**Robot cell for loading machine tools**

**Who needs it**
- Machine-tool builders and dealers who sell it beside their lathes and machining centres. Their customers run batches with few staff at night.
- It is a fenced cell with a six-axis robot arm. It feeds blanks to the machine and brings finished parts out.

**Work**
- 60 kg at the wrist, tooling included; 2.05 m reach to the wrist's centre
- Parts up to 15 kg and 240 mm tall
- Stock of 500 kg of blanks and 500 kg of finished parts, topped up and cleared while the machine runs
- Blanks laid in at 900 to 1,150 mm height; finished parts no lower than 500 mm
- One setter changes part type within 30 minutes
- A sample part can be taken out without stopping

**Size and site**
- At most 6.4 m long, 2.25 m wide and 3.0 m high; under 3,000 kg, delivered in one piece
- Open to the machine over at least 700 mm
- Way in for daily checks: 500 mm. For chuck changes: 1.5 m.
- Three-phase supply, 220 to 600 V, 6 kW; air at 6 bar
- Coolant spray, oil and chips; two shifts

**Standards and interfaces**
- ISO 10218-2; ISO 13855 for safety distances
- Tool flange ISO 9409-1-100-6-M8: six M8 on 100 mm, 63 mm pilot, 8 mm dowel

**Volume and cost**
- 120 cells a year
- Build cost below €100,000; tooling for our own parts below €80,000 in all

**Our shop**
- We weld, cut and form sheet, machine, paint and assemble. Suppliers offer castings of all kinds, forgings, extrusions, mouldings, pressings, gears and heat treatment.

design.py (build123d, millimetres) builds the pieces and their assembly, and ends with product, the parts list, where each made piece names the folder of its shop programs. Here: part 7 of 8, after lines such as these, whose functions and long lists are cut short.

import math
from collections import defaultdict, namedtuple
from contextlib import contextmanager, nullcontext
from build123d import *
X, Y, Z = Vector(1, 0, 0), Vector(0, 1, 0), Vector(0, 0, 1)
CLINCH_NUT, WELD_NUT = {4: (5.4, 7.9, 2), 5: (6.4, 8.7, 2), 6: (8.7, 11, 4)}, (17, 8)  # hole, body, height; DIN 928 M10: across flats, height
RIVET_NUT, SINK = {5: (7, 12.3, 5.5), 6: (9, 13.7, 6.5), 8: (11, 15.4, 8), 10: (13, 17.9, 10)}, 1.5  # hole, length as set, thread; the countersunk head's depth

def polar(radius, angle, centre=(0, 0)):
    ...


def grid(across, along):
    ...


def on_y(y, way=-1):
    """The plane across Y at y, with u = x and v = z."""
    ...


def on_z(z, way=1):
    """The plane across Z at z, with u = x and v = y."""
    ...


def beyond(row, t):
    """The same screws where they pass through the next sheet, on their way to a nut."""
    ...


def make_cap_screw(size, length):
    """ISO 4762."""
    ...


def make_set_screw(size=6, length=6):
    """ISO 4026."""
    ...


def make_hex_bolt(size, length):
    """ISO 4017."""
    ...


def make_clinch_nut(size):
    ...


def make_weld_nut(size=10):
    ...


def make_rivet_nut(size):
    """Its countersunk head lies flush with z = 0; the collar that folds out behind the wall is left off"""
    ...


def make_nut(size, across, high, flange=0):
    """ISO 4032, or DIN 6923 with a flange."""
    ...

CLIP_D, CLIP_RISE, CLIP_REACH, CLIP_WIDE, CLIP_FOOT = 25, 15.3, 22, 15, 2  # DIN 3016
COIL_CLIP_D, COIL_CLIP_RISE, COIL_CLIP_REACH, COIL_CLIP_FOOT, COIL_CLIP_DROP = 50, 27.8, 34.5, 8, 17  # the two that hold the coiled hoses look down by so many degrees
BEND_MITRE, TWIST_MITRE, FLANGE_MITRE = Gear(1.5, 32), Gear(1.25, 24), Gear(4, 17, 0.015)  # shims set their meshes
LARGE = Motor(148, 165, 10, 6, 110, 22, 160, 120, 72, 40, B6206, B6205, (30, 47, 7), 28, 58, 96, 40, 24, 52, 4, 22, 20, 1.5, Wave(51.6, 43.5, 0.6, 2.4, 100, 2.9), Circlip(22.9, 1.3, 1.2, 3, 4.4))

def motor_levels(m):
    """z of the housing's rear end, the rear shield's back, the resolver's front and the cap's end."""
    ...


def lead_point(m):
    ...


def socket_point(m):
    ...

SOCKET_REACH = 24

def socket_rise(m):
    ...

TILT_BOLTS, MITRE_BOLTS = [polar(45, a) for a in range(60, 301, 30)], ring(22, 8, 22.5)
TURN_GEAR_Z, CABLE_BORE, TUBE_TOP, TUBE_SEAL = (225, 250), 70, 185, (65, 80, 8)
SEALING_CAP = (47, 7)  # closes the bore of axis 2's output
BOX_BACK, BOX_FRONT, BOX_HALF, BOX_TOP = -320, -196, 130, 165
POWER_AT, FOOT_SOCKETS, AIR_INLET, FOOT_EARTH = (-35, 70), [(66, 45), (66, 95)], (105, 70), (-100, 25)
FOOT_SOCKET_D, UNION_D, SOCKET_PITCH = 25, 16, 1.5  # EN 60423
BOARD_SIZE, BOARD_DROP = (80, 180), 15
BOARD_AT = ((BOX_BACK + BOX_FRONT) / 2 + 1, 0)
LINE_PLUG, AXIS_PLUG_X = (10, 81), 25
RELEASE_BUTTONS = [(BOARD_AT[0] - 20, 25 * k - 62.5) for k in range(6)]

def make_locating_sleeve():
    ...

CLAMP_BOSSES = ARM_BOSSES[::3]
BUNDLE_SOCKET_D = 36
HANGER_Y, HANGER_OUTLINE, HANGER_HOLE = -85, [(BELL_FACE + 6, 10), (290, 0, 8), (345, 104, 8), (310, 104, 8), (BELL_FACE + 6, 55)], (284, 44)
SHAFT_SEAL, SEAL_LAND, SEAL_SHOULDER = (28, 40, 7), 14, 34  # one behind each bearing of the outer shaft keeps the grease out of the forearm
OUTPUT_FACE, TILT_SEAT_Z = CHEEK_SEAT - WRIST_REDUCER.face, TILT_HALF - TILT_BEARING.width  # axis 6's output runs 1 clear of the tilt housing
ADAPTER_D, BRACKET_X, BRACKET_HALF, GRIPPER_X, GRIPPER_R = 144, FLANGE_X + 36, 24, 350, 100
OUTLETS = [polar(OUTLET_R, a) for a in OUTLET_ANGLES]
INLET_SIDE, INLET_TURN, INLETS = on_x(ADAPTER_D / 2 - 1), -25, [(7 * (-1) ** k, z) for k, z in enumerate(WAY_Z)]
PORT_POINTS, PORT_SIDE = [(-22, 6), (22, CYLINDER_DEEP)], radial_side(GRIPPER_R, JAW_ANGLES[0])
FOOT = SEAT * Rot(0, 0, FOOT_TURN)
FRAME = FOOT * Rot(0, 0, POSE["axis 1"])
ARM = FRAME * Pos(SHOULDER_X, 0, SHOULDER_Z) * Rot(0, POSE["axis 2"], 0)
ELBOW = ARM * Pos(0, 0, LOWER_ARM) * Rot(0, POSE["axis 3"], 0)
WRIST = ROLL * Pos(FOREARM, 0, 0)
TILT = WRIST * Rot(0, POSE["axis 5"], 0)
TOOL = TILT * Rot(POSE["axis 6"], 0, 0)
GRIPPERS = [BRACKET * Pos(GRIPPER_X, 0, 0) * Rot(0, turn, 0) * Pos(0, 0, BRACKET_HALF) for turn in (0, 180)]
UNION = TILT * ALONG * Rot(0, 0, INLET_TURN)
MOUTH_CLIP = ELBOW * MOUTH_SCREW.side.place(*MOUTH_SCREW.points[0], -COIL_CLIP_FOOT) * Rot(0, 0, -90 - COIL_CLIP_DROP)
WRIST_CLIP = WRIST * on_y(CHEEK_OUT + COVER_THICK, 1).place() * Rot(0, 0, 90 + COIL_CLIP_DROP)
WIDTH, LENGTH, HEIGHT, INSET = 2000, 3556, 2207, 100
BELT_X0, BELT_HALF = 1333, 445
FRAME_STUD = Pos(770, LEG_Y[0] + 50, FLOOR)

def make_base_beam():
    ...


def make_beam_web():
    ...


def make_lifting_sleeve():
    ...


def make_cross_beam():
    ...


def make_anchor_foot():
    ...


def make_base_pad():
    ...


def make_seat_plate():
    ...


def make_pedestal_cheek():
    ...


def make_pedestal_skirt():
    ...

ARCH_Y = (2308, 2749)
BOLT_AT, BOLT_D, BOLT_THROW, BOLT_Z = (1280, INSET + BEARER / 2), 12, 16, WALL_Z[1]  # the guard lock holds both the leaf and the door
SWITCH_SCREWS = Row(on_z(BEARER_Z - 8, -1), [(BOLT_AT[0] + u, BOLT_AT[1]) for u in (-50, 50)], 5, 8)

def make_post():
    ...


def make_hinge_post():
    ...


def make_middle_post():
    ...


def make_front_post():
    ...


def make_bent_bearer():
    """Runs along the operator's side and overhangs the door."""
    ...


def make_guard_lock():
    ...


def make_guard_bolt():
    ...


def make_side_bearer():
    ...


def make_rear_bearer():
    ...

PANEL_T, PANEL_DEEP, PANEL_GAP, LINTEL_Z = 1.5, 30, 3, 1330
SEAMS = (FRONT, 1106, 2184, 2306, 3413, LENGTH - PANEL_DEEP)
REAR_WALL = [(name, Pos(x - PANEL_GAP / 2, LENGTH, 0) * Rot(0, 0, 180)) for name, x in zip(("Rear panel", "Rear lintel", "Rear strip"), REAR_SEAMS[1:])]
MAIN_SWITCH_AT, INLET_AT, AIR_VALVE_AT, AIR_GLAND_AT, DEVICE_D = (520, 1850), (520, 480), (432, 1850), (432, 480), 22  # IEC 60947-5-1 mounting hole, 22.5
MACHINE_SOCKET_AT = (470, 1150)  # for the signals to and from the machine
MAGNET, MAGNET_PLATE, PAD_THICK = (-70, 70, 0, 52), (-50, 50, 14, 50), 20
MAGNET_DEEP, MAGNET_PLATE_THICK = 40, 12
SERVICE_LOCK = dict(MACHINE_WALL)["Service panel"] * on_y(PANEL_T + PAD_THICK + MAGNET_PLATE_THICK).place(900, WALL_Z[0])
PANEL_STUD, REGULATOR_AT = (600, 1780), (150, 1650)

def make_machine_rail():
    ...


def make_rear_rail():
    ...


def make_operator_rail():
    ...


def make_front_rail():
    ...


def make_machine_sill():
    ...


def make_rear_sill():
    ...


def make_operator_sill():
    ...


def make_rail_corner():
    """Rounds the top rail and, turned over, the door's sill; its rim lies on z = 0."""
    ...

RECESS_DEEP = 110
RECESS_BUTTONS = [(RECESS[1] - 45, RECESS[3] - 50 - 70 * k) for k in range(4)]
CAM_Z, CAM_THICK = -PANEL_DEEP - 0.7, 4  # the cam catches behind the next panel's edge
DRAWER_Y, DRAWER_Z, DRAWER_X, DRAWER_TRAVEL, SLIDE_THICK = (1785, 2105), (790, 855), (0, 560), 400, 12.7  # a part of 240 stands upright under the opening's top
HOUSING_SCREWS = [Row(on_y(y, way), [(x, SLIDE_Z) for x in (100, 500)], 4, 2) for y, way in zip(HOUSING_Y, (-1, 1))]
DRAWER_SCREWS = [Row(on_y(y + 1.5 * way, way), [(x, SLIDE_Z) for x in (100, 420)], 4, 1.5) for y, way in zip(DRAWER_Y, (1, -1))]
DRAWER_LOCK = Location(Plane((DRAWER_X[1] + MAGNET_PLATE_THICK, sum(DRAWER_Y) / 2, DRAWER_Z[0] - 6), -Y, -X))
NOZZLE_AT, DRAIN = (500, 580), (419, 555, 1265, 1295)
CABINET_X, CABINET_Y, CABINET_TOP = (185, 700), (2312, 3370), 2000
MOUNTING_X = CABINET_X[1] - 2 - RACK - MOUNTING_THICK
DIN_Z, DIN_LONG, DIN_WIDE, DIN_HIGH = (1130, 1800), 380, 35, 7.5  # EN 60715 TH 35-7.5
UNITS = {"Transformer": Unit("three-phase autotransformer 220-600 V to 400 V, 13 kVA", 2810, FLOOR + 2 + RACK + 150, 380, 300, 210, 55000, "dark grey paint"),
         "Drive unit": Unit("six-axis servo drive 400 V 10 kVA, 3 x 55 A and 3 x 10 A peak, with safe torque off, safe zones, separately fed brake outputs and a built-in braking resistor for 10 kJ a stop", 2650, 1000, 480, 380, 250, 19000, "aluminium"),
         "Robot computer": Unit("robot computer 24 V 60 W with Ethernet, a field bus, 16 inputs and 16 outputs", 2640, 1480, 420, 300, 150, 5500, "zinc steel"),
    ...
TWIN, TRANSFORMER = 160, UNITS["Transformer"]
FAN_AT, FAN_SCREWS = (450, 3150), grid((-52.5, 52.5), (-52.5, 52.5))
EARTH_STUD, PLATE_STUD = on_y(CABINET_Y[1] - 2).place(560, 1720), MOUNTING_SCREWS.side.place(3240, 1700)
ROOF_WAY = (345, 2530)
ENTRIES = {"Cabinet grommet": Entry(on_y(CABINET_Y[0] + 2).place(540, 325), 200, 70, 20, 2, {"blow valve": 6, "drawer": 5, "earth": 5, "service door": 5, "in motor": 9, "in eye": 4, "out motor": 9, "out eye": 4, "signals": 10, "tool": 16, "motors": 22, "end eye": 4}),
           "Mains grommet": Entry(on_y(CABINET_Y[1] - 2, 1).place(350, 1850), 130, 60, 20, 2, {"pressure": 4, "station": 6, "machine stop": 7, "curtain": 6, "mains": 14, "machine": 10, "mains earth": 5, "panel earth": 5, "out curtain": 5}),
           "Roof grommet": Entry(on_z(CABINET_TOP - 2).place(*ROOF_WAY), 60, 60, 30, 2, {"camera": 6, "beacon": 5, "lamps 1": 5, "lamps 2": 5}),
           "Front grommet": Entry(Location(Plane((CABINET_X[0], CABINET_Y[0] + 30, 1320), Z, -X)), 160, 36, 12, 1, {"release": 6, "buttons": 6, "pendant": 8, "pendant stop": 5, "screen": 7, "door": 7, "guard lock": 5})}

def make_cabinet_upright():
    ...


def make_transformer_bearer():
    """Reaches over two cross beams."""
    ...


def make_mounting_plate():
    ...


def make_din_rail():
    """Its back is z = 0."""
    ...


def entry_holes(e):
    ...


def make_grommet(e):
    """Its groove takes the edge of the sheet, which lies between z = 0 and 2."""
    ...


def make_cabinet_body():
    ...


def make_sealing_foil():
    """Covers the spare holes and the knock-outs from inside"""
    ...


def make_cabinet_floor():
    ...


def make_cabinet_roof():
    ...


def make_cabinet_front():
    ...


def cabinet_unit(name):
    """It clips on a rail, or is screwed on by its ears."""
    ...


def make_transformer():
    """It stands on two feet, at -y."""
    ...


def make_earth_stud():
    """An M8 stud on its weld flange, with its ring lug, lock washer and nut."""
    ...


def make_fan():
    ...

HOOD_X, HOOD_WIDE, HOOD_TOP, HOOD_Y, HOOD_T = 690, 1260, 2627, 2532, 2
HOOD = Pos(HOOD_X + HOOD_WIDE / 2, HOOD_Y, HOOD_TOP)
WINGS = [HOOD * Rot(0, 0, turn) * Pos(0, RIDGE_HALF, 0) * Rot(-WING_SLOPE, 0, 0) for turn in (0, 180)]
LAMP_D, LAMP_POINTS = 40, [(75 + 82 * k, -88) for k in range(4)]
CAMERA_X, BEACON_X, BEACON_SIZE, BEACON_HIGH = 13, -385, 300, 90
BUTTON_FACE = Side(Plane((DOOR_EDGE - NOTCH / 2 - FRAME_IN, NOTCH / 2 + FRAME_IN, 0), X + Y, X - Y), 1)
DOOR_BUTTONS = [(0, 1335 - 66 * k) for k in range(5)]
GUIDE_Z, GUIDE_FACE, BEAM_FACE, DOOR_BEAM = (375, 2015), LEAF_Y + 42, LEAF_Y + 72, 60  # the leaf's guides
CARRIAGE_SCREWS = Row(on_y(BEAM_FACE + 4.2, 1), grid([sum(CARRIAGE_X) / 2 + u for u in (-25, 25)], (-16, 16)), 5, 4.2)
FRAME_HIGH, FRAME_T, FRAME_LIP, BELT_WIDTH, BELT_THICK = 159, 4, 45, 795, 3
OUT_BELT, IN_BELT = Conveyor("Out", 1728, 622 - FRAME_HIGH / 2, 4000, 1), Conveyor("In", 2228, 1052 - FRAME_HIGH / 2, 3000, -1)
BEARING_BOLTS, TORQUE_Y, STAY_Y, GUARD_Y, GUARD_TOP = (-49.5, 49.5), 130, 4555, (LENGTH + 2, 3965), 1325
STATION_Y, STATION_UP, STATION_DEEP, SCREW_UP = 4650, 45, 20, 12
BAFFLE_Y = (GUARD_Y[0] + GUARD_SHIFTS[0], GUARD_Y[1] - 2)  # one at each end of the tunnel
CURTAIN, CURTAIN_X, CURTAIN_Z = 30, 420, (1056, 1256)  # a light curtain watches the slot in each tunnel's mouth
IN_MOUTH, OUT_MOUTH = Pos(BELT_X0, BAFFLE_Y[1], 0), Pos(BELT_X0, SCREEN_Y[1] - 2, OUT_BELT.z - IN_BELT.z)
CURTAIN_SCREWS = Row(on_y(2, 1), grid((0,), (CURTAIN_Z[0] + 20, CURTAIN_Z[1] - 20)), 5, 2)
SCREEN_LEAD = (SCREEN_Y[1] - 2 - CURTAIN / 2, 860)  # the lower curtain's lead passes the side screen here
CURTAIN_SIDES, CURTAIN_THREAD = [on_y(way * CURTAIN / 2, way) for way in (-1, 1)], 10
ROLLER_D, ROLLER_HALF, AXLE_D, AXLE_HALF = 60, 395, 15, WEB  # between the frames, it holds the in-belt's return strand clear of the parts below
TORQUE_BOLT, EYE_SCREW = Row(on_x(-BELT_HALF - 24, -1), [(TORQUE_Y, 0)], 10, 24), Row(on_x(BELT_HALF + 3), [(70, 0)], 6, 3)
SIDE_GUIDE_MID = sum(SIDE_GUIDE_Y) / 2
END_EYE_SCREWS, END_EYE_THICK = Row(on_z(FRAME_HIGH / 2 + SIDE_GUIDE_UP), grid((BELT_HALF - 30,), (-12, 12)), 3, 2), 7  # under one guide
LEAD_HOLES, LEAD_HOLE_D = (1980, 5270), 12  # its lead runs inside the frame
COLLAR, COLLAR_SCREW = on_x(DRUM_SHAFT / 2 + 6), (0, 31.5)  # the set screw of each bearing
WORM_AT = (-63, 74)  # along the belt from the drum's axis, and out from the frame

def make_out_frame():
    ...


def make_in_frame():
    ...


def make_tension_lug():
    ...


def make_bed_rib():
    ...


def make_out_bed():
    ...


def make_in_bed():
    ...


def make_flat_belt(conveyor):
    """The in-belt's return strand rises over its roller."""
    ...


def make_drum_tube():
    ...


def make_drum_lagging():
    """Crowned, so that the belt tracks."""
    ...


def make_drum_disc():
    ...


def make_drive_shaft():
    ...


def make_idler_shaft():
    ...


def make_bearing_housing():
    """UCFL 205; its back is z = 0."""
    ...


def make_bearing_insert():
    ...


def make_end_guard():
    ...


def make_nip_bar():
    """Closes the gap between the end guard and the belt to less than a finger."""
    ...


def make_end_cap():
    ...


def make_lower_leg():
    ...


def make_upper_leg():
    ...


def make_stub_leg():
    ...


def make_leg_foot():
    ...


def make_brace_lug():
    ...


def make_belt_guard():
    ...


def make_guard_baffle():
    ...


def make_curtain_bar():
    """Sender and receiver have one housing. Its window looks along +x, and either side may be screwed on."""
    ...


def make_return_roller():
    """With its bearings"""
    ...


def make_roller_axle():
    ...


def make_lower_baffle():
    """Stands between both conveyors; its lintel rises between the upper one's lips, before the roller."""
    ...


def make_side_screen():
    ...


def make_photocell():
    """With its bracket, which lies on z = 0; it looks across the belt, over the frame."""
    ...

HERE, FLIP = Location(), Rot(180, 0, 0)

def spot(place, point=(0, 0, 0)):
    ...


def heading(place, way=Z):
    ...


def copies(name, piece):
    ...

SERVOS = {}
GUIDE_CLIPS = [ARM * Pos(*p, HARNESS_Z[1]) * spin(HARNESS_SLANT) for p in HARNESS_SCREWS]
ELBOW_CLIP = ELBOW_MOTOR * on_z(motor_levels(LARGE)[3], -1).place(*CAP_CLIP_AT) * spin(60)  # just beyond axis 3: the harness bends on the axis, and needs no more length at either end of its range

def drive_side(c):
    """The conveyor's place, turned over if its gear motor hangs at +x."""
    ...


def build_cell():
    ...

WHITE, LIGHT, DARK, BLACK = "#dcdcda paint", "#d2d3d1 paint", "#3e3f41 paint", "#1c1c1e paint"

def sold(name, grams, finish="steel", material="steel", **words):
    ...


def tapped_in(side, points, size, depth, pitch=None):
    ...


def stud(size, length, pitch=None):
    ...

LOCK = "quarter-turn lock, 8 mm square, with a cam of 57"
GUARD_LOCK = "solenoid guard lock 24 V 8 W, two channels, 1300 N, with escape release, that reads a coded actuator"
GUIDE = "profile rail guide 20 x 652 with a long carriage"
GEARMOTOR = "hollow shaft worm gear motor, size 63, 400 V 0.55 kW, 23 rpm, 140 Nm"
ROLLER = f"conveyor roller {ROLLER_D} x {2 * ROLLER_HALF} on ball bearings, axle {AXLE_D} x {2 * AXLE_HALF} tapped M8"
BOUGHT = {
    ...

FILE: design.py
    **{name: sold(f"mitre gear module {gear.module}, {gear.teeth} teeth, hardened, bore {bore}", grams) for name, gear, bore, grams in (
        ("Bend mitre", BEND_MITRE, 25, 95), ("Bend cross mitre", BEND_MITRE, 12, 110), ("Twist mitre", TWIST_MITRE, 12, 35), ("Twist cross mitre", TWIST_MITRE, 12, 50), ("Flange mitre", FLANGE_MITRE, 25, 310))},
    "Crown mitre": sold("mitre gear module 4, 17 teeth, hardened, flange hub 54", 400, threads=tapped_in(on_z(OUTPUT_FACE), MITRE_BOLTS, 6, 9)),
    "Root shim": sold("shim pack DIN 988 25 x 35, 3 thick", 11), "Mitre washer": sold("large washer ISO 7093 M10", 12),
    "Screw plug": sold("screw plug DIN908 M10x1, steel, hexagon socket 5", 7.3, "zinc steel", threads=stud(10, 8, 1)), "Tube seal": sold("shaft seal DIN 3760 A {} x {} x {}".format(*TUBE_SEAL), 20, "black rubber", "rubber NBR"),
    "Friction washer": sold("rubber washer 12.5 x 18 x 4", 0.7, "black rubber", "rubber NBR"), "Spring pin": sold("spring pin ISO 8752 12 x 100", 52, material="spring steel"), "Stop dowel": sold("hardened dowel pin ISO 8734 20 x 60", 147),
    "Power socket": sold("rectangular connector 24B, 690 V, keyed, with 4 contacts of 70 A, 8 of 40 A, 12 of 16 A and earth", 330, "grey paint", "aluminium"),
    "Needle bush": sold("sealed drawn cup needle bearing HK1214-2RS", 8), "Thrust washer": sold("thrust washer 12 x 18 x 1", 1, "bronze", "bronze"), "Mitre shim": sold("shim pack DIN 988 35 x 45, 2 thick", 10),
    "Roll shim": sold("shim ring DIN 988 90 x 110 x 1", 25), "Jack nut": {"bought": "ISO4032 M10"},
    "Bearing nut": sold("serrated flange nut M12, class 8, zinc plated, DIN 6923", 20, "zinc steel", threads=tapped_in(on_z(12), [(0, 0)], 12, 12)),
    **{f"Clinch nut M{size}": {"bought": f"CLINCH M{size}", "finish": "zinc steel"} for size in CLINCH_NUT},
    "Weld nut M10": sold("square weld nut DIN 928 M10", 14, threads=tapped_in(on_z(WELD_NUT[1]), [(0, 0)], 10, WELD_NUT[1])),
    **{f"Rivet nut M{size}": sold(f"blind rivet nut M{size}, countersunk head, steel", round(hole**2 * length / 300, 1), "zinc steel", threads=tapped_in(on_z(thread - length), [(0, 0)], size, thread)) for size, (hole, length, thread) in RIVET_NUT.items()},
    **{name: sold(bought, grams, "black rubber", "rubber", flexible=True) for name, bought, grams in (
        *((name, f"membrane cable entry {e.wide} x {e.high}, 2 mm panel, for {len(e.cables)} cables", round(e.wide * e.high / 140)) for name, e in ENTRIES.items()),
        ("Button boot", "snap-in rubber push-button boot for a 12 mm hole, 3 mm panel", 1), ("Harness bush", "rubber cable bush 44 x 36 x 22", 14), ("Lead grommet", "snap-in rubber grommet for a 12 mm hole, panels up to 4 mm", 1))},
    "Lock": sold(LOCK, 55, "chrome", "zinc", threads=stud(DEVICE_D, 20, 1.5)), "Lock insert": sold(LOCK, 30, "chrome", "zinc", threads=tapped_in(on_z(CAM_Z - CAM_THICK + 0.3, -1), [(0, 0)], 5, 10)), "Lock cam": sold(LOCK, 38, "zinc steel"),
    "Regulator": sold("air filter-regulator 6 bar with pressure switch 24 V", 600, "aluminium", "aluminium", threads=tapped_in(on_z(0, -1), [(-45, 0), (45, 0)], 5, 12)),
    "Air union": sold("push-in bulkhead union M16 x 1.5, 10 mm tube", 35, "chrome", "brass", threads=stud(UNION_D, 10, SOCKET_PITCH)), "Bundle socket": sold("multi-coupling for power, signals and air, keyed, M36 x 1.5", 90, "black plastic", "PA6", threads=stud(BUNDLE_SOCKET_D, 10, 1.5)),
    "Socket nut": sold("panel nut M36 x 1.5", 20, "chrome", "brass", threads=tapped_in(on_z(5), [(0, 0)], BUNDLE_SOCKET_D, 5, 1.5)),
    "Roll seal": sold("shaft seal DIN 3760 A 100 x 140 x 12", 110, "black rubber", "rubber NBR"), "Flange seal": sold("shaft seal DIN 3760 A 50 x 65 x 8", 15, "black rubber", "rubber NBR"),
    "Wrist shaft seal": sold("shaft seal DIN 3760 A {} x {} x {}".format(*SHAFT_SEAL), 8, "black rubber", "rubber NBR"), "Sealing cap": sold("rubber-coated sealing cap {} x {}".format(*SEALING_CAP), 12, "black rubber", "rubber NBR"),
    "Harness clip": sold(f"rubber-lined retaining clip DIN 3016, {CLIP_D} x {CLIP_WIDE}", 18, "zinc steel"),
    "Coil clip": sold(f"conduit clip {COIL_CLIP_D} x {CLIP_WIDE}, its foot for one M6 screw", 11, "black plastic", "PA6"), "Union seal": {"bought": "ORING 116x2"},
    "Piston seal": {"bought": "ORING 96x2.5"}, "Rod seal": {"bought": "ORING 46x2.5"}, "Face seal": {"bought": "ORING 113x2.5"}, "Set screw": {"bought": "ISO4026 M6x6"},
    "Wedge pin": sold("hardened dowel pin ISO 8734 8 x 40", 16), "Tool dowel": {"bought": "ISO2338 8x18"}, "Disc dowel": sold("hardened dowel pin ISO 8734 6 x 16", 3.5), "Foot washer": {"bought": "ISO7089 M16"},
    "Air fitting": sold("push-in fitting M6, 6 mm tube", 8, "chrome", "brass", threads=stud(6, 5)), "Buffer": sold("rubber buffer 20 x 18, M8 stud", 15, "black rubber", "steel", threads=stud(8, 12)),
    "Valve block": sold("two solenoid valves 5/2 24 V 2 W on a manifold, with pilot check valves that keep the grip", 450, "aluminium", "aluminium", threads=tapped_in(on_z(0, -1), [(-50, 0), (50, 0)], 5, 12)),
    "Blow valve": sold("solenoid valve 2/2 24 V 5 W", 350, "aluminium", "aluminium", threads=tapped_in(on_z(0, -1), [(-30, 0), (30, 0)], 5, 12)),
    "Foot socket": sold("circular signal socket, size 23, keyed, 19 contacts, shank M25 x 1.5", 70, "zinc steel", "zinc", threads=stud(FOOT_SOCKET_D, 10, SOCKET_PITCH)),
    "Standoff": sold("hexagon standoff M3 x 15", 3, "brass", "brass", threads=tapped_in(on_z(BOARD_DROP), [(0, 0)], 3, BOARD_DROP)),
    "Panel nut": sold("panel nut M22 x 1.5", 4, "black plastic", "PA6", threads=tapped_in(on_z(5), [(0, 0)], DEVICE_D, 5, 1.5)),
    "Touch screen": sold("touch screen 19 inch 24 V 30 W", 5200, "black plastic", "aluminium"), "Pendant": sold("teach pendant 24 V with a two-channel stop button and enabling switch", 1000, "grey plastic", "ABS"),
    "Earth stud": sold("earth stud M8 x 20 with ring lug, lock washer and nut", 22, "zinc steel"), "DIN rail": sold(f"top hat rail EN 60715 TH 35-7.5, {DIN_LONG} long", 135, "zinc steel"),
    "Fan": sold("fan 120 x 38, 24 V 6 W", 300, "black plastic", "PBT-GF30", threads=tapped_in(on_z(0, -1), FAN_SCREWS, 4, 12)),
    "Lamp": sold("LED tube lamp 24 V 20 W", 900, "#f4f6ee plastic", "PC", threads=[t for way in (-1, 1) for t in tapped_in(on_z(way * (HOOD_WIDE / 2 - HOOD_T), way), [(0, 0)], 5, 12)]),
    "Camera": sold("camera with lens, 24 V 4 W", 450, "black paint", "aluminium", threads=tapped_in(on_z(0, -1), [(-25, 0), (25, 0)], 5, 12)),
    "Beacon": sold("status lamp 24 V 8 W, green", 1800, "#2fb56a plastic", "PC", threads=tapped_in(on_z(0, -1), grid((-35, 35), (-35, 35)), 5, 12)),
    "Slide outer": sold("ball-bearing drawer slide 45 x 500, 45 kg", 420, "zinc steel", threads=tapped_in(on_y(0), [(x, 0) for x, _ in HOUSING_SCREWS[0].points], 4, 5.9)),
    "Slide inner": sold("ball-bearing drawer slide 45 x 500, 45 kg", 200, "zinc steel", threads=tapped_in(on_y(SLIDE_THICK, 1), [(x, 0) for x, _ in DRAWER_SCREWS[0].points], 4, 6.7)),
    "Drawer pull": sold("drawer pull, 80 centres", 30, "black plastic", "PA6", threads=tapped_in(on_z(0, -1), [(-40, 0), (40, 0)], 5, 10)),
    "Guide rail": sold(GUIDE, 1430), "Guide carriage": sold(GUIDE, 390, threads=tapped_in(on_y(BEAM_FACE, 1), CARRIAGE_SCREWS.points, 5, 6)), "Carriage washer": sold("large washer ISO 7093 M5", 1.4, "zinc steel"),
    "Castor fork": sold("fixed castor, polyurethane 125 x 36, 150 kg", 450, "zinc steel"), "Castor wheel": sold("fixed castor, polyurethane 125 x 36, 150 kg", 400, "#c8641e plastic", "PA6"),
    "Hinge pin": sold("shoulder screw ISO 7379 16 x 14, M12", 65, "blackened steel", threads=stud(12, 14)), "Hinge washer": sold("thrust washer 16 x 26 x 1.5", 4, "bronze", "bronze"),
    "Bearing housing": sold("flange bearing unit UCFL 205", 420, DARK, "cast iron"), "Bearing insert": sold("flange bearing unit UCFL 205", 125, threads=tapped_in(COLLAR.moved(-1.5), [COLLAR_SCREW], 6, 4.5)),
    "Gearmotor": sold(GEARMOTOR, 13500, DARK, "aluminium"), "Gearmotor shaft": sold(GEARMOTOR, 900),
    **{f"{c.name} belt": sold(f"oil-resistant conveyor belt {BELT_WIDTH} wide, cut 0.3 % short for {c.span} centres", round(5.8 * c.span), "#5c5a58 plastic", "rubber NBR", flexible=True) for c in (OUT_BELT, IN_BELT)},
    "Guard lock": sold(GUARD_LOCK, 400, "#e08a1e plastic", "PBT-GF30"), "Guard bolt": sold(GUARD_LOCK, 48, "stainless steel"),
    "Guard actuator": sold("coded actuator with a bolt hole, for a guard lock", 70, "#e08a1e plastic", "PBT-GF30"), "Magnet lock": sold("magnetic guard lock 24 V 12 W, two channels, 500 N, coded", 650, "black plastic", "PBT-GF30"),
    "Magnet plate": sold("coded anchor plate for a magnetic guard lock", 300, "zinc steel"), "Drum lagging": sold("crowned rubber lagging sleeve for a 114.3 drum, 804 long", 1150, "black rubber", "rubber NBR"),
    "Switch box": sold("insulating box for a main switch, IP54", 140, "grey plastic", "PC", threads=tapped_in(on_z(0, -1), [(-36, 46), (36, -46)], 5, 12)),
    "Machine socket": sold("rectangular connector 24B, 24 V signals and two-channel safety circuits, keyed, with 64 contacts", 280, "grey paint", "aluminium"), "Filter": sold("filter grille 150 x 150 with mat, IP54", 160, "grey plastic", "ABS"),
    "Tie mount": sold("cable tie mount with a brass M5 insert", 2, "black plastic", "PA6", threads=tapped_in(on_z(0, -1), [(0, 0)], 5, 7)),
    "Cover seal": sold("self-adhesive closed-cell foam strip 10 x 3", 20, "black rubber", "foam"), "Sealing foil": sold("self-adhesive sealing foil, 0.5 thick", 55, "grey plastic", "PVC"),
    "Photocell": sold("photocell 24 V 1 W on its bracket", 70, "black plastic", "ABS"), "Belt station": sold("control station 24 V with emergency stop", 500, "black plastic", "ABS"),
    "End photocell": sold("flat laser photocell with background suppression 24 V 1 W, range 1 m", 15, "black plastic", "ABS", threads=tapped_in(beyond(END_EYE_SCREWS, 0).side, END_EYE_SCREWS.points, 3, END_EYE_THICK)),
    "Light curtain": sold("bar of a safety light curtain 24 V 3 W, type 4, resolution 30, field 160 high, sold as a pair", 300, "#e0b010 paint", "aluminium",
                          threads=[t for side in CURTAIN_SIDES for t in tapped_in(side, CURTAIN_SCREWS.points, CURTAIN_SCREWS.size, CURTAIN_THREAD)]),
    "Return roller": sold(ROLLER, 2400, "zinc steel"), "Roller axle": sold(ROLLER, 1200, threads=[t for way in (-1, 1) for t in tapped_in(on_z(way * AXLE_HALF, way), [(0, 0)], 8, 22)]),
}


# ---------------------------------------------------------------- cables and hoses
CABLES = []
DUCT_X, BOARD_PLUG_Z = 365, BOX_TOP - BOARD_DROP - 10
BRAKE_POLE = -28  # a contactor's fourth pole, in the brakes' 24 V
UNDER_BELTS = [(640, 2190, 315), (1200, 2150, 300), (1700, 2120, 320)]
ORANGE, RUBBER, GREY, EARTH, AIR = "#d2561e rubber", "black rubber", "grey rubber", "#9ec41e rubber", "#2a64b4 rubber"


def cable(d, finish, *runs):
    """Each run is a body, a place, and points in that place's axes."""
    stations = [(body, Vector(spot(place, tuple(p)))) for body, place, *points in runs for p in points]
    line = [point for _, point in stations]
    legs = [(b - a).normalized() for a, b in zip(line, line[1:])]
    ways = [(a + b).normalized() for a, b in zip(legs[:1] + legs, legs + legs[-1:])]
    CABLES.append({"d": d, "finish": finish, "through": [[body, [round(v, 1) for v in point], [round(v, 3) for v in way]] for (body, point), way in zip(stations, ways)]})


def wire(d, finish, *points):
    cable(d, finish, ("cell", HERE, *points))


STRANDS, LANES = (4, 2, 3, 5, 6, 7), (7, 6, 5, 4, 3, 2, 1, 0, 8)  # of motors 1 to 6; as they lie side by side in the foot


def through_base(inlet, k):
    """From the back of a socket of the foot up through axis 1, as strand k of nine."""
    (u, v), (y, z), lane = polar(19, 45 * k) if k < 8 else (0, 0), inlet, LANES.index(k) - 4
    return [("cell", FOOT, (BOX_BACK + 16, y, z), (-268, 0.7 * y + 3 * lane, 0.7 * z + 13), (-222, 11 * lane, 42), (-175, 11 * lane, 30), (-130, 11 * lane, 16), (-62, 7 * lane, 12)), ("cell", FRAME, (u, v, 40), (u, v, 85)),
            ("turning frame", FRAME, (u, v, 250), (u, v, 345))]


def feed_motor(n, *runs):
    """The power cable from the foot's power socket and, tied to it, the brake and resolver cable from the board."""
    servo, x, y = SERVOS[n], BOARD_AT[0] + AXIS_PLUG_X, RELEASE_BUTTONS[n - 1][1]
    (_, _, *entry), *runs = *through_base((POWER_AT[0] + 16 * LANES.index(STRANDS[n - 1]) - 40, POWER_AT[1]), STRANDS[n - 1]), *runs
    plug = servo.on, servo.socket, (SOCKET_REACH + 22, 0, socket_rise(servo.m)), (SOCKET_REACH - 12, 0, socket_rise(servo.m))
    beside = [(body, place, *(Vector(p) + (3, 3, 3) for p in points)) for body, place, *points in (("cell", FOOT, *entry[2:]), *runs)]
    cable(10 if servo.m is LARGE else 7, GREY, ("cell", FOOT, *entry), *runs, plug)
    cable(4, GREY, ("cell", FOOT, (x, y, BOARD_PLUG_Z), (x, y, 105), (x, (y + entry[2][1]) / 2, 60)), *beside, plug)

def wire_arm():
    feed_motor(1, ("turning frame", FRAME, (-32, -30, 420), (-28, -51, 532)))
    feed_motor(2, ("turning frame", FRAME, (-15, 70, 410), (50, 230, 480), (80, 345, 535)))
    inside = {4: [(-45, 92, 150), (-78, 78, 168)], 5: [(-30, 106, 160), (-66, 102, 190)], 6: [(-40, 98, 172), (-82, 62, 196), (-82, 5, 205)]}
    for n, (u, v) in enumerate(grid((-6, 6), (-6, 6)), 3):
        over = ("turning frame", FRAME, (-24 + u, -42 + v, 420), (-32 + u, -30 + v, 560), (-5 + u, 65 + v, 630), (45 + u, 195 + v, 660), (125 + u, 245 + v, 680), (190 + u, 175 + v, 705),
                (205 + u, 40 + v, 718), (255 + u, -42 + v, 712))  # the bow over motor 2 pays out round the shoulder as the arm leans forward
        arm = ("lower arm", ARM, (-40 + u, -55, 262 + v), (u - 1, -96, 259 + v), (u - 1, -124, 262 + v), (u, -164, 305 + v), (u, -210 - v, 400), (u, -202 - v, 466), (u - 1, -158, 489 + v), (u - 2, -128, 488 + v))
        clipped = lambda *along: [(0.6 * u - 1 - CLIP_REACH, y, CLIP_RISE + 0.6 * v - 1) for y in along]
        loop = ("lower arm", ARM, (-128 + u, 245 - v, 515), (-112 + u, 298 - v, 630), (-66 + u, 310 - v, 770), (-22 + u, 290 - v, 860))  # hangs free outside the end of motor 3
        elbow = [(74, 228, 70), (55, 228, 130), (-5, 228, 140)] if n == 3 else [(70 + u, 230 + v, 60), (62 + u, 218 + v, 112), (52 + u, 180 + v, 144 + v), (50 + u, 135, 150 + v), (20, 100 + u, 150 + v), *inside[n]]
        feed_motor(n, over, arm, *(("lower arm", clip, *clipped(-12, 12)) for clip in GUIDE_CLIPS), loop, ("elbow", ELBOW_CLIP, *clipped(12, -12)), ("elbow", ELBOW, *elbow))
    for servo in SERVOS.values():  # phases, earth, brake and resolver inside each motor
        m, (housing, back, resolver, end), (_, r), (_, lead) = servo.m, motor_levels(servo.m), socket_point(servo.m), lead_point(servo.m)
        cable(m.tie + 1, RUBBER, (servo.on, servo.place, (0, r + 1, end), (0, r + 1, resolver - 4), (0, lead, resolver + 12), (0, lead, housing + 0.07 * m.length)))
        cable(m.tie / 2, EARTH, (servo.on, servo.place, (2, r + 1, end), (2, r + 1, resolver), *((*polar(lead, 20 * k), back - 2 - k * m.brake_long / 3) for k in (3, 2, 1, 0))))
        cable(1.5, "red rubber", (servo.on, servo.place, (2.5, r - 1, end), (2.5, r - 1, resolver - 2), (2.5, m.brake / 2 - 2, back - m.brake_long)))
        cable(1.5, GREY, (servo.on, servo.place, (-2.5, r - 1, end), (-2.5, r - 1, resolver - 3), (-2.5, (r + m.resolver / 2) / 2 - 1, resolver + 3), (-2.5, m.resolver / 2 - 3, resolver)))
    x, y = BOARD_AT[0] + LINE_PLUG[0], LINE_PLUG[1]
    cable(8, GREY, ("cell", FOOT, (BOX_BACK + 8, *FOOT_SOCKETS[0]), (-285, *FOOT_SOCKETS[0]), (x, y - 4, 85), (x, y, BOARD_PLUG_Z - 4)))
    for k, d, finish, u in ((0, 13, ORANGE, -14), (1, 13, RUBBER, 0), (8, 10, RUBBER, 12)):  # tool power, tool signals, air
        clamps = [(u, -face - 22, z) for z, face in CLAMP_BOSSES]
        cable(d, finish, *through_base(FOOT_SOCKETS[1] if k < 8 else AIR_INLET, k), ("turning frame", FRAME, (-12 + u, -45, 385), (-15 + u, -92, 335), (-15 + u, -130, 266), (-18 + u, -178, 285), (-8 + u, -200, 350)),
              ("lower arm", ARM, (u - 24, -208, -90), (u - 20, -214, 20), clamps[0], (u + 4, -264, 300), (u, -280, 450), (u - 52, -288, 545), (u - 68, -288, 630), (u - 25, -283, 674 - u / 2), clamps[1], (u + 60, -272, 860), (u + 112, -250, 1000)),
              ("elbow", ELBOW, (195, -190, 46 - u), (268, -150, 44 - 0.8 * u), (HANGER_HOLE[0], HANGER_Y - 10, HANGER_HOLE[1] - 0.7 * u)))
    loop = [(HANGER_HOLE[0], HANGER_Y + 10, HANGER_HOLE[1]), (288, -56, 10), (278, -70, -80), (318, -75, -134), (383, -75, -67), (400, -72, 14), (365, -50, 62), (350, 60, 70), (372, 118, 150), (395, 78, 235), (425, 72, 285)]
    cable(10, RUBBER, ("elbow", ELBOW, *loop))  # the valves' air, and beside it their signals
    cable(5, RUBBER, ("elbow", ELBOW, *(Vector(p) + (5 * (p != loop[-1]), 6 * (p != loop[0]), 5) for p in loop)))
    wire_tool()


HOSE_D, COIL_R, TAIL_R = 6, 21, 34
COIL_PITCH = 4 * HOSE_D


def wire_tool():
    """A retractile polyurethane twin hose for each gripper, both wound into one coil, which only its two clips hold.
    From the tray's mouth to the clip on axis 5 it draws out and winds round the wrist's waist as axis 4 turns; from there to the union's ring it only bends."""
    eye = lambda body, clip, way: [(body, clip, (-COIL_CLIP_REACH, way * y, COIL_CLIP_RISE)) for y in (-CLIP_WIDE, CLIP_WIDE)]
    spine = [("elbow", ELBOW, (685, 68, 294)), *eye("elbow", MOUTH_CLIP, 1), ("elbow", ELBOW, (795, 78, 266)), ("forearm", WRIST, (-74, 128, 68)), *eye("forearm", WRIST_CLIP, -1),
             ("forearm", WRIST, (88, 124, 0)), ("tilt housing", TILT, (130, 122, 58)), ("tilt housing", TILT, (180, 120, 50))]
    knots = [Vector(spot(place, p)) for _, place, p in spine]
    path, side = Edge.make_spline(knots), Vector(heading(WRIST, Y))
    count = 4 * round(path.length / COIL_PITCH)
    for n in range(2):  # each twin is drawn as one until it parts
        coil, last = [], count - 2 * (1 - n)
        for k in range(last + 1):
            centre, way = path.position_at(k / count), path.tangent_at(k / count)
            spoke = way.cross(side).cross(way).normalized().rotate(Axis((0, 0, 0), way), 90 * (last - k))
            coil.append((min(zip(spine, knots), key=lambda knot: (knot[1] - centre).length)[0][0], HERE, tuple(centre + spoke * COIL_R)))
        tails = [("tilt housing", UNION, *((*polar(TAIL_R - v, a, (98, TAIL_R)), z) for a in (20, -20, -55, -90)), INLET_SIDE.point(v, z, 8)) for v, z in INLETS[2 * n:2 * n + 2]]
        cable(HOSE_D + 1, RUBBER, ("elbow", ELBOW, (555, 62 + 20 * n, 290), (630, 55 + 20 * n, 292)), *coil, tails[0])
        cable(HOSE_D, RUBBER, coil[-1], tails[1])
    ports = [gripper * PORT_SIDE.place(*p) for gripper, way in zip(GRIPPERS[::-1], (-1, 1)) for p in PORT_POINTS[::way]]
    for (u, v), port in zip(OUTLETS, ports):  # these four turn with the tool
        x, y, z = spot(TOOL.inverse() * port)
        cable(HOSE_D, RUBBER, ("tool", TOOL, (BRACKET_X + 8, u, v), (BRACKET_X + 24, u, v), (BRACKET_X + 56, u, v + 18), *((w, y, h) for a in (140, 90, 45, 0) for w, h in [polar(30, a, (x - 30, z + 24))]), (x, y, z + 8)))


def terminal(name, top=True, shift=0):
    """From a device's terminals out to the duct in front of the devices; the second contactor and the second inverter lie TWIN further on."""
    u, way = UNITS[name], 1 if top else -1
    x, y, z = MOUNTING_X - 0.4 * u.deep, u.y + shift, u.z + way * u.high / 2
    return (x, y, z), (x - 18, y, z + way * 44), (x - 62, y, z + way * 62), (DUCT_X + 25, y, z + way * 62)


def jumper(d, first, second):
    wire(d, GREY, *first, (DUCT_X - 50, (first[-1][1] + second[-1][1]) / 2 + 30, (first[-1][2] + second[-1][2]) / 2), *second[::-1])


def lead(name, finish, inside, outside, *runs):
    """A cable that leaves the cabinet by its own hole in a membrane."""
    entry = next(e for e in ENTRIES.values() if name in e.cables)
    d, (u, v) = entry.cables[name], entry_holes(entry)[name]
    hole, out = [Vector(spot(entry.place, (u, v, z))) for z in (-12, -4, 6, 14)], Vector(heading(entry.place))
    before, after = (p + out * way * (10 + 2 * d) + (Vector(q) - p).normalized() * (5 + d) for p, q, way in ((hole[0], inside[-1], -1), (hole[-1], outside[0], 1)))
    cable(d, finish, ("cell", HERE, *inside, before, *hole, after, *outside), *runs)


def downward(name, shift=0):
    """From under a device to the membrane at the cabinet's foot."""
    return *terminal(name, False, shift), (DUCT_X - 40, 2700, 620), (500, 2500, 360)


def looped(d, body, ends, away):
    """Short leads from each device's terminals to the next one's."""
    for a, b in zip(ends, ends[1:]):
        cable(d, RUBBER, (body, HERE, a, (Vector(a) + Vector(b)) / 2 + away, b))


def behind(wall, u, z, deep):
    return spot(REAR_WALL[wall][1], (u, deep, z))


def to_foot(y, z, end):
    return "cell", FOOT, (-465, y - 110, z), (-440, y - 35, z), (-380, y, z), (BOX_BACK - end, y, z)


def wire_air():
    (u, low), high, (middle, level) = AIR_GLAND_AT, AIR_VALVE_AT[1], REGULATOR_AT
    wire(14, AIR, behind(0, u, low, -28), behind(0, u, low, 0), behind(0, u, low, 30), behind(0, u, low + 25, 85), behind(0, u, 650, 110), behind(0, u, high - 130, 110), behind(0, u, high - 25, 85), behind(0, u, high, 36))
    wire(10, AIR, behind(0, u, high, 36), behind(0, u - 60, high, 70), (900, LENGTH - 60, 1800), behind(1, middle + 160, level + 10, 35), behind(1, middle + 65, level, 30))
    down = lambda x: (behind(1, middle - 65, level, 30), (x - 35, LENGTH - 50, level - 25), (x, LENGTH - 65, 1400), (x, LENGTH - 70, 900), (x, LENGTH - 80, 560), (x, 3430, 400), (x, 3340, 290), *((x, y, 255) for y in (3200, 2800, 2400, 2050)))
    cable(10, AIR, ("cell", HERE, *down(1807), (1810, 1820, 280), (1815, 1600, 400), (1815, 1470, 600)), to_foot(*AIR_INLET, 3))
    wire(8, AIR, *down(1793), (1740, 1880, 255), (1550, 1820, 255), (1200, 1820, 255), (800, 1840, 255), (400, 1900, 260), (255, 1890, 270), (213, 1820, 280), *((213, y, 280) for y in (1700, 1400, 1050)), (235, 800, 390), (330, 715, 530), (440, 720, 610), (470, 745, 667))
    x, z = NOZZLE_AT
    wire(10, AIR, (x, 745, 667), (x, 705, 650), (x, 690, 612), (x, 715, z + 3), (x, 760, z))


def wire_power():
    (u, low), high, box = INLET_AT, MAIN_SWITCH_AT[1], PANEL_T + 48
    rising = lambda by: (behind(0, u + by, low, -28), behind(0, u + by, low, 0), behind(0, u + by, low, 30), behind(0, u + 2 * by, low + 25, 85), behind(0, u + 4 * by, 650, 110), behind(0, u + 4 * by, 1550, 90))
    wire(14, RUBBER, *rising(0), *(behind(0, u, high - below, box) for below in (130, 70, 40)), behind(0, u, high - 8, 38))
    lead("mains", RUBBER, terminal("Circuit breaker")[:3] + ((450, 3200, 1885),), [behind(0, u, high, deep) for deep in (90, 60, 36)])
    jumper(12, terminal("Circuit breaker", False), terminal("Transformer"))
    jumper(12, terminal("Transformer", shift=-120), terminal("Branch breaker"))
    jumper(12, terminal("Branch breaker", False, -55), terminal("Contactor"))
    jumper(12, terminal("Contactor", False), terminal("Contactor", shift=TWIN))
    jumper(12, terminal("Contactor", False, TWIN), terminal("Drive unit", shift=150))
    jumper(7, terminal("Branch breaker", False, 55), terminal("Power supply", False))
    for k in (0, 1):
        jumper(6, terminal("Branch breaker", False, 16 * k - 8), terminal("Inverter", shift=TWIN * k))
    for k, (d, name, shift) in enumerate(((5, "Robot computer", 190), (5, "Vision computer", 0), (5, "Safety relay", 35), (6, "Lamp relay", 20), (6, "Drive unit", 210))):
        jumper(d, terminal("Power supply", shift=40 - 20 * k), terminal(name, UNITS[name].z < 1200, shift))
    jumper(6, terminal("Power supply", shift=-60), terminal("Contactor", shift=BRAKE_POLE))
    jumper(6, terminal("Contactor", False, BRAKE_POLE), terminal("Contactor", shift=TWIN + BRAKE_POLE))
    jumper(6, terminal("Contactor", False, TWIN + BRAKE_POLE), terminal("Drive unit", shift=100))
    stud, frame = spot(EARTH_STUD, (0, 0, 10)), spot(FRAME_STUD, (0, 0, 10))
    lead("mains earth", EARTH, (stud, (500, 3305, 1760), (420, 3290, 1830)), rising(5)[::-1])
    lead("panel earth", EARTH, (stud, (510, 3320, 1790), (420, 3305, 1865)), (behind(0, *PANEL_STUD, 80), behind(0, *PANEL_STUD, 10)))
    lead("earth", EARTH, (stud, (530, 3315, 1660), (DUCT_X - 20, 3280, 1000), (DUCT_X - 30, 2700, 600), (480, 2450, 335)), ((600, 2240, 290), (720, 2270, 270), (765, 2390, 240), frame))
    wire(5, EARTH, stud, (590, 3290, 1705), spot(PLATE_STUD, (0, 0, 10)))
    wire(5, EARTH, stud, (550, 3335, 1640), (DUCT_X, 3330, 1000), *terminal("Transformer", shift=150)[::-1])
    cable(5, EARTH, ("cell", HERE, frame, (830, 2250, 235), (1450, 1700, 280), (1600, 1600, 470), (1660, 1555, 620)), to_foot(*FOOT_EARTH, 4))


def wire_controls():
    for d, shift, name, top, at in ((6, 165, "Vision computer", False, -80), (6, -60, "Drive unit", True, -60), (5, 140, "Safety relay", True, 20), (4, 115, "Lamp relay", True, -20),
                                    (5, 90, "Inverter", False, -25), (5, 65, "Inverter", False, TWIN - 25)):
        jumper(d, terminal("Robot computer", False, shift), terminal(name, top, at))
    u, z = MACHINE_SOCKET_AT
    lead("machine", GREY, (*terminal("Robot computer", shift=190), (DUCT_X - 40, 3200, 1780)), [behind(0, *p) for p in ((u + 30, 1775, 110), (u, z + 150, 120), (u, z + 25, 80), (u, z, 16))])
    for k, (name, socket, end) in enumerate((("signals", FOOT_SOCKETS[0], 10), ("tool", FOOT_SOCKETS[1], 10), ("motors", POWER_AT, 20))):
        source = downward("Robot computer", -150) if name == "tool" else (terminal("Drive unit", False, 30 * k - 150)[0], (565, 2500 + 30 * k, 650), (575, 2440 + 25 * k, 400))
        lead(name, RUBBER, source, ((660 + 15 * k, 2090 + 25 * k, 290), (1000, 1920 + 30 * k, 240), (1480, 1740 - 30 * k, 280), (1700 - 35 * k, 1610 - 10 * k, 420), (1770 - 35 * k, 1530 + 10 * k, 590)), to_foot(*socket, end))
    for k, c in enumerate((OUT_BELT, IN_BELT)):
        eye, beside = c.y + EYE_SCREW.points[0][0], BELT_X0 - c.drive * (BELT_HALF + 17)
        motor = lambda y, z: spot(drive_side(c), (-BELT_HALF - WORM_AT[1], WORM_AT[0] + y, -z))
        lead(f"{c.name.lower()} motor", GREY, downward("Inverter", TWIN * k), [(580, 2185, 370), motor(0, 500), motor(0, 400)] if k else [*UNDER_BELTS, (1852, 2000, 450), motor(170, 230), motor(65, 250)])
        lead(f"{c.name.lower()} eye", RUBBER, downward("Robot computer", 20 * k - 120), [*([*UNDER_BELTS, (1720, eye - 20, 310), (beside, eye, 390)] if k else [(780, 2000, 320), (beside, eye + 30, 380)]),
                                                                                           (beside, eye, 440), (beside, eye, c.z + 60), (beside + 14 * c.drive, eye, c.z + 100)])
    x, z, (first, last), beam = BELT_X0 - BELT_HALF, OUT_BELT.z, LEAD_HOLES, OUT_BELT.z + FRAME_HIGH / 2 + 4
    lead("end eye", RUBBER, downward("Robot computer", -80), [(700, 2100, 340), (x - 70, first, z - 30), *((x + u, first, z) for u in (-20, 0, 12)), (x + 24, first + 25, z - 15),
                                                              *((x + 20, y, z - 66) for y in (first + 150, first + 400, last - 400, last - 150)), (x + 24, last - 25, z - 15), *((x + u, last, z) for u in (12, 2, -6)), (x - 10, last + 4, z + 18),
                                                              (x - 7, last + 10, beam - 12), (x + 4, last + 18, beam + 1), *((x + 30, y, beam) for y in (last + 45, last + 80, SIDE_GUIDE_MID - 19))])
    lead("blow valve", RUBBER, downward("Robot computer", -180), [(290, 2020, 300), *((222, y, 300) for y in (1800, 1400, 1050)), (225, 820, 420), (300, 720, 580), (400, 725, 690), (460, 740, 700)])
    middle, level = REGULATOR_AT
    lead("pressure", RUBBER, (*terminal("Robot computer", shift=170), (DUCT_X - 60, 3250, 1820)), [(400, 3440, 1770), (900, LENGTH - 72, 1750), behind(1, middle + 60, level + 80, 40), behind(1, middle + 45, level + 25, 30)])
    wire(4, GREY, *terminal("Vision computer"), (DUCT_X - 20, 3100, 1850), (FAN_AT[0] - 60, FAN_AT[1], CABINET_TOP - 30))
    lead("screen", RUBBER, to_front("Vision computer", -40), [(70, 2310, 1360), (70, 2170, 1420), (100, 1750, 1650), (90, 1560, 1690), (53, 1500, 1700)])
    lead("pendant", RUBBER, to_front("Robot computer", -30), to_pendant(0))


def to_front(name, shift):
    """From under a device to the membrane behind the cabinet panel."""
    return *terminal(name, False, shift), (320, 2480, 1280), (270, 2360, 1310)


def to_pendant(by):
    """The pendant's two cables run together."""
    return [(x, y, z + by) for x, y, z in ((70, 2310, 1280), (70, 2170, 1245), (170, 1850, 1230), (215, 1700, 1230), (175, 1625, 1232), (RECESS_DEEP + 15, 1613, 1232), (RECESS_DEEP - 15, 1613, 1232), (55, 1622, 1262), (55, 1618, 1305), (80, 1590, 1325))]


def wire_hood():
    arch = lambda by: [(290, 2470 + by, 2070), *((x, ARCH_Y[0] + 30 + by, z) for x, z in ((215, 2130), (195, 2228), (138, 2290), (150, 2360), (292, 2465), (555, 2535), (660, 2505), (720, 2485)))]
    roof = lambda name, shift: (*terminal(name, shift=shift), (DUCT_X - 50, ROOF_WAY[1] + 120, 1800))
    lead("camera", RUBBER, roof("Vision computer", -60), [*arch(-8), (1150, HOOD_Y, 2590), spot(HOOD, (CAMERA_X - 35, 0, -35))])
    lead("beacon", RUBBER, roof("Robot computer", 0), [*arch(0), spot(HOOD, (BEACON_X, 0, -50)), spot(HOOD, (BEACON_X, 0, 0))])
    for n, (place, way) in enumerate(zip(WINGS, (-1, 1)), 1):
        lamps = [spot(place, (way * (HOOD_WIDE / 2 - 15), y, z + LAMP_D / 2)) for y, z in LAMP_POINTS]
        lead(f"lamps {n}", RUBBER, roof("Lamp relay", 12 * n - 18), [*arch(7 * n), spot(place, (way * (HOOD_WIDE / 2 - 45), 20, -45)), lamps[0]])
        looped(5, "cell", lamps, Z * 18)


def wire_safety():
    for k in (0, 1):
        jumper(5, terminal("Safety relay", shift=12 * k - 36), terminal("Contactor", False, TWIN * k + 28))
        jumper(5, terminal("Safety relay", shift=12 * k - 12), terminal("Inverter", shift=TWIN * k + 28))
    jumper(6, terminal("Safety relay", shift=-52), terminal("Drive unit", shift=180))
    u, z = MACHINE_SOCKET_AT
    lead("machine stop", GREY, (*terminal("Safety relay", shift=52), (DUCT_X - 70, 3180, 1500), (320, 3270, 1850)), [behind(0, *p) for p in ((u + 55, 1775, 115), (u + 22, z + 150, 125), (u + 5, z - 5, 80), (u, z - 30, 16))])
    lead("pendant stop", RUBBER, to_front("Safety relay", -35), to_pendant(7))
    buttons = [(RECESS_DEEP + 35, SEAMS[2] - PANEL_GAP - u, z) for u, z in RECESS_BUTTONS[::-1]]
    lead("buttons", RUBBER, to_front("Safety relay", -25), [(70, 2310, 1230), (70, 2170, 1160), (160, 1700, 1160), (165, 1300, 1190), buttons[0]])
    looped(6, "cell", buttons, X * 18)
    lead("release", RUBBER, to_front("Contactor", TWIN + BRAKE_POLE - 8), [(70, 2310, 1210), (70, 2170, 1145), (160, 1700, 1145), (165, 1300, 1175), buttons[0]])
    buttons = [BUTTON_FACE.point(*p, -33) for p in DOOR_BUTTONS]
    looped(6, "door", buttons, BUTTON_FACE.out * -14)
    lead("door", RUBBER, to_front("Safety relay", -15), [(70, 2310, 1430), (70, 2170, 1560), (70, 1800, 1950), (70, 1050, 1960), (112, 962, 1885)],
         ("door", HERE, (95, 900, 1955), (85, 600, 1955), (230, 230, 1955), (600, 66, 1955), (1000, 66, 1950), (1052, 68, 1800), buttons[0]))
    lead("guard lock", RUBBER, to_front("Safety relay", -5), [(70, 2310, 1500), (70, 2170, 1640), (125, 1750, 1980), (122, 1500, 2085), (80, 1250, 2105), (80, 980, 2110), (150, 600, 2116), (290, 280, 2116), (600, 150, 2116),
                                                              (SWITCH_SCREWS.points[0][0] + 10, BOLT_AT[1], 2100)])
    lead("station", RUBBER, (*terminal("Safety relay", False, 15), (DUCT_X - 60, 3150, 1400), (330, 3260, 1820)),
         [(340, 3440, 1780), (700, 3490, 1300), (870, 3490, 960), *((882, y, IN_BELT.z - 50) for y in (LENGTH - 35, LENGTH + 40)), (882, STATION_Y - 250, IN_BELT.z - 48), (880, STATION_Y - 110, IN_BELT.z - 25), (878, STATION_Y - 95, IN_BELT.z + STATION_UP - 25)])
    (near, far), y, top = (BELT_X0 + way * CURTAIN_X for way in (-1, 1)), BAFFLE_Y[1] - CURTAIN / 2, CURTAIN_Z[1]
    lead("curtain", RUBBER, (*terminal("Safety relay", False, 52), (DUCT_X - 45, 3170, 1400), (345, 3260, 1810)),
         [(365, 3440, 1780), (620, 3480, 1400), (820, 3490, top + 50), (870, 3509, top + 45), (889, 3540, top + 45), (900, 3580, top + 45), (905, y - 200, top + 45), (near, y - 35, top + 42), (near, y, top + 15), (near, y, top - 4)])
    (y, z), wall_x = SCREEN_LEAD, BELT_X0 - BELT_HALF
    lead("out curtain", RUBBER, (*terminal("Safety relay", False, 44), (DUCT_X - 30, 3190, 1400), (375, 3260, 1810)),
         [(410, 3440, 1770), (660, 3470, 1250), (770, y - 5, z + 60), *((wall_x + u, y, z) for u in (-40, -8, 4)), (near, y, z - 21), (near, y, top - 4 + OUT_BELT.z - IN_BELT.z)])
    half = [(CURTAIN_X - 6, -CURTAIN / 2, top - 4), (CURTAIN_X - 8, -CURTAIN / 2, top + 42), (CURTAIN_X - 60, -6, GUARD_TOP), (CURTAIN_X - 200, -6, GUARD_TOP)]
    for mouth in (IN_MOUTH, OUT_MOUTH):  # from bar to bar, behind the baffle's lintel
        cable(5, RUBBER, ("cell", mouth, *((way * x, *rest) for way in (1, -1) for x, *rest in half[::way])))
    magnet = lambda place, way: [spot(place, (way * x, 26, -MAGNET_DEEP / 2)) for x in (MAGNET[1] + 50, MAGNET[1] - 2)]
    lead("service door", RUBBER, downward("Safety relay", 25), [*UNDER_BELTS, (1770, 2260, 330), (1830, 2370, 360), (1870, 2600, 385), (1900, 2950, 385), *magnet(SERVICE_LOCK, -1)])
    lead("drawer", RUBBER, downward("Safety relay", 35), [(540, 2200, 420), (598, 2180, 740), (598, 2150, 875), (595, 2100, 865), *magnet(DRAWER_LOCK, -1)])


def wire_cell():
    for wire_up in (wire_power, wire_controls, wire_hood, wire_safety, wire_air):
        wire_up()


TRANSFER = [((-14, -85, 77, 44, 20, 14), 0.9), ((-51, -115, 42, 50, 26, 26), 0.5), ((-180, -30, -81, 54, -67, 25), 1.3), ((-207, -27, -7, 43, -65, 37), 0.7), ((-246, -31, 48, 7, -69, 70), 0.6), ((-268, -13, 71, -1, -95, 110), 0.6)]

if __name__ == "__main__":
    build_cell()
    wire_arm()
    wire_cell()
    assembly = Compound(children=[
        *copies("Base beam", make_base_beam()),  # Base beam
        *copies("Beam web", make_beam_web()),  # Beam web
        *copies("Lifting sleeve", make_lifting_sleeve()),  # Lifting sleeve
        *copies("Base pad", make_base_pad()),  # Base pad
        *copies("Cross beam", make_cross_beam()),  # Cross beam
        *copies("Rivet nut M10", make_rivet_nut(10)),  # Rivet nut M10
        *copies("Earth stud", make_earth_stud()),  # Earth stud
        *copies("Anchor foot", make_anchor_foot()),  # Anchor foot
        *copies("Brace lug", make_brace_lug()),  # Brace lug
        *copies("Pedestal cheek", make_pedestal_cheek()),  # Pedestal cheek
        *copies("Pedestal skirt", make_pedestal_skirt()),  # Pedestal skirt
        *copies("Seat plate", make_seat_plate()),  # Seat plate
        *copies("Locating sleeve", make_locating_sleeve()),  # Locating sleeve
        *copies("Hinge post", make_hinge_post()),  # Hinge post
        *copies("Middle post", make_middle_post()),  # Middle post
        *copies("Post", make_post()),  # Post
        *copies("Front post", make_front_post()),  # Front post
        *copies("Bent bearer", make_bent_bearer()),  # Bent bearer
        *copies("Side bearer", make_side_bearer()),  # Side bearer
        *copies("Rear bearer", make_rear_bearer()),  # Rear bearer
        *copies("Rivet nut M8", make_rivet_nut(8)),  # Rivet nut M8
        *copies("Rivet nut M6", make_rivet_nut(6)),  # Rivet nut M6
        *copies("Rivet nut M5", make_rivet_nut(5)),  # Rivet nut M5
        *copies("Machine sill", make_machine_sill()),  # Machine sill
        *copies("Clinch nut M5", make_clinch_nut(5)),  # Clinch nut M5
        *copies("Clinch nut M6", make_clinch_nut(6)),  # Clinch nut M6
        *copies("Weld nut M10", make_weld_nut(10)),  # Weld nut M10
        *copies("Operator sill", make_operator_sill()),  # Operator sill
        *copies("Rear sill", make_rear_sill()),  # Rear sill
        *copies("Machine rail", make_machine_rail()),  # Machine rail
        *copies("Operator rail", make_operator_rail()),  # Operator rail
        *copies("Rear rail", make_rear_rail()),  # Rear rail
        *copies("Front rail", make_front_rail()),  # Front rail
        *copies("Rail corner", make_rail_corner()),  # Rail corner
        *copies("Guard lock", make_guard_lock()),  # Guard lock
        *copies("Guard bolt", make_guard_bolt()),  # Guard bolt
        *copies("Cap screw M5x20", make_cap_screw(5, 20)),  # Cap screw M5x20
        *copies("Out bed", make_out_bed()),  # Out bed
        *copies("Bed rib", make_bed_rib()),  # Bed rib
        *copies("Out frame", make_out_frame()),  # Out frame
        *copies("Tension lug", make_tension_lug()),  # Tension lug
        *copies("Lower leg", make_lower_leg()),  # Lower leg
        *copies("Leg foot", make_leg_foot()),  # Leg foot
        *copies("Stub leg", make_stub_leg()),  # Stub leg
        *copies("Upper leg", make_upper_leg()),  # Upper leg
        *copies("In bed", make_in_bed()),  # In bed
        *copies("In frame", make_in_frame()),  # In frame
        *copies("Lower baffle", make_lower_baffle()),  # Lower baffle
        *copies("Side screen", make_side_screen()),  # Side screen
        *copies("Roller axle", make_roller_axle()),  # Roller axle
        *copies("Return roller", make_return_roller()),  # Return roller
        *copies("Hex bolt M10x110", make_hex_bolt(10, 110)),  # Hex bolt M10x110
        *copies("Jack nut", make_nut(10, 16, 8.4)),  # Jack nut
        *copies("Drive shaft", make_drive_shaft()),  # Drive shaft
        *copies("Drum disc", make_drum_disc()),  # Drum disc
        *copies("Drum tube", make_drum_tube()),  # Drum tube
        *copies("Drum lagging", make_drum_lagging()),  # Drum lagging
        *copies("Bearing housing", make_bearing_housing()),  # Bearing housing
        *copies("Bearing insert", make_bearing_insert()),  # Bearing insert
        *copies("Set screw", make_set_screw()),  # Set screw
        *copies("Bearing nut", make_nut(12, 18, 12, 26)),  # Bearing nut
        *copies("Idler shaft", make_idler_shaft()),  # Idler shaft
        *copies("Out belt", make_flat_belt(OUT_BELT)),  # Out belt
        *copies("End guard", make_end_guard()),  # End guard
        *copies("Nip bar", make_nip_bar()),  # Nip bar
        *copies("End cap", make_end_cap()),  # End cap
        *copies("Hex bolt M12x35", make_hex_bolt(12, 35)),  # Hex bolt M12x35
        *copies("Photocell", make_photocell()),  # Photocell
        *copies("In belt", make_flat_belt(IN_BELT)),  # In belt
        *copies("Hex bolt M10x30", make_hex_bolt(10, 30)),  # Hex bolt M10x30
        *copies("Belt guard", make_belt_guard()),  # Belt guard
        *copies("Guard baffle", make_guard_baffle()),  # Guard baffle
        *copies("Light curtain", make_curtain_bar()),  # Light curtain
        *copies("Cabinet floor", make_cabinet_floor()),  # Cabinet floor
        *copies("Cabinet body", make_cabinet_body()),  # Cabinet body
        *copies("Transformer bearer", make_transformer_bearer()),  # Transformer bearer
        *copies("Cabinet upright", make_cabinet_upright()),  # Cabinet upright
        *copies("Mounting plate", make_mounting_plate()),  # Mounting plate
        *copies("DIN rail", make_din_rail()),  # DIN rail
        *copies("Cabinet roof", make_cabinet_roof()),  # Cabinet roof
        *copies("Clinch nut M4", make_clinch_nut(4)),  # Clinch nut M4
        *copies("Cabinet front", make_cabinet_front()),  # Cabinet front
        *copies("Sealing foil", make_sealing_foil()),  # Sealing foil
        *copies("Cabinet grommet", make_grommet(ENTRIES["Cabinet grommet"])),  # Cabinet grommet
        *copies("Mains grommet", make_grommet(ENTRIES["Mains grommet"])),  # Mains grommet
        *copies("Roof grommet", make_grommet(ENTRIES["Roof grommet"])),  # Roof grommet
        *copies("Front grommet", make_grommet(ENTRIES["Front grommet"])),  # Front grommet
        *copies("Transformer", make_transformer()),  # Transformer
        *copies("Drive unit", cabinet_unit("Drive unit")),  # Drive unit
        *copies("Robot computer", cabinet_unit("Robot computer")),  # Robot computer
        *copies("Vision computer", cabinet_unit("Vision computer")),  # Vision computer
        *copies("Power supply", cabinet_unit("Power supply")),  # Power supply
        *copies("Safety relay", cabinet_unit("Safety relay")),  # Safety relay

        *copies("Lamp relay", cabinet_unit("Lamp relay")),  # Lamp relay
        *copies("Contactor", cabinet_unit("Contactor")),  # Contactor
        *copies("Circuit breaker", cabinet_unit("Circuit breaker")),  # Circuit breaker
        *copies("Branch breaker", cabinet_unit("Branch breaker")),  # Branch breaker
        *copies("Inverter", cabinet_unit("Inverter")),  # Inverter
        *copies("Fan", make_fan()),  # Fan
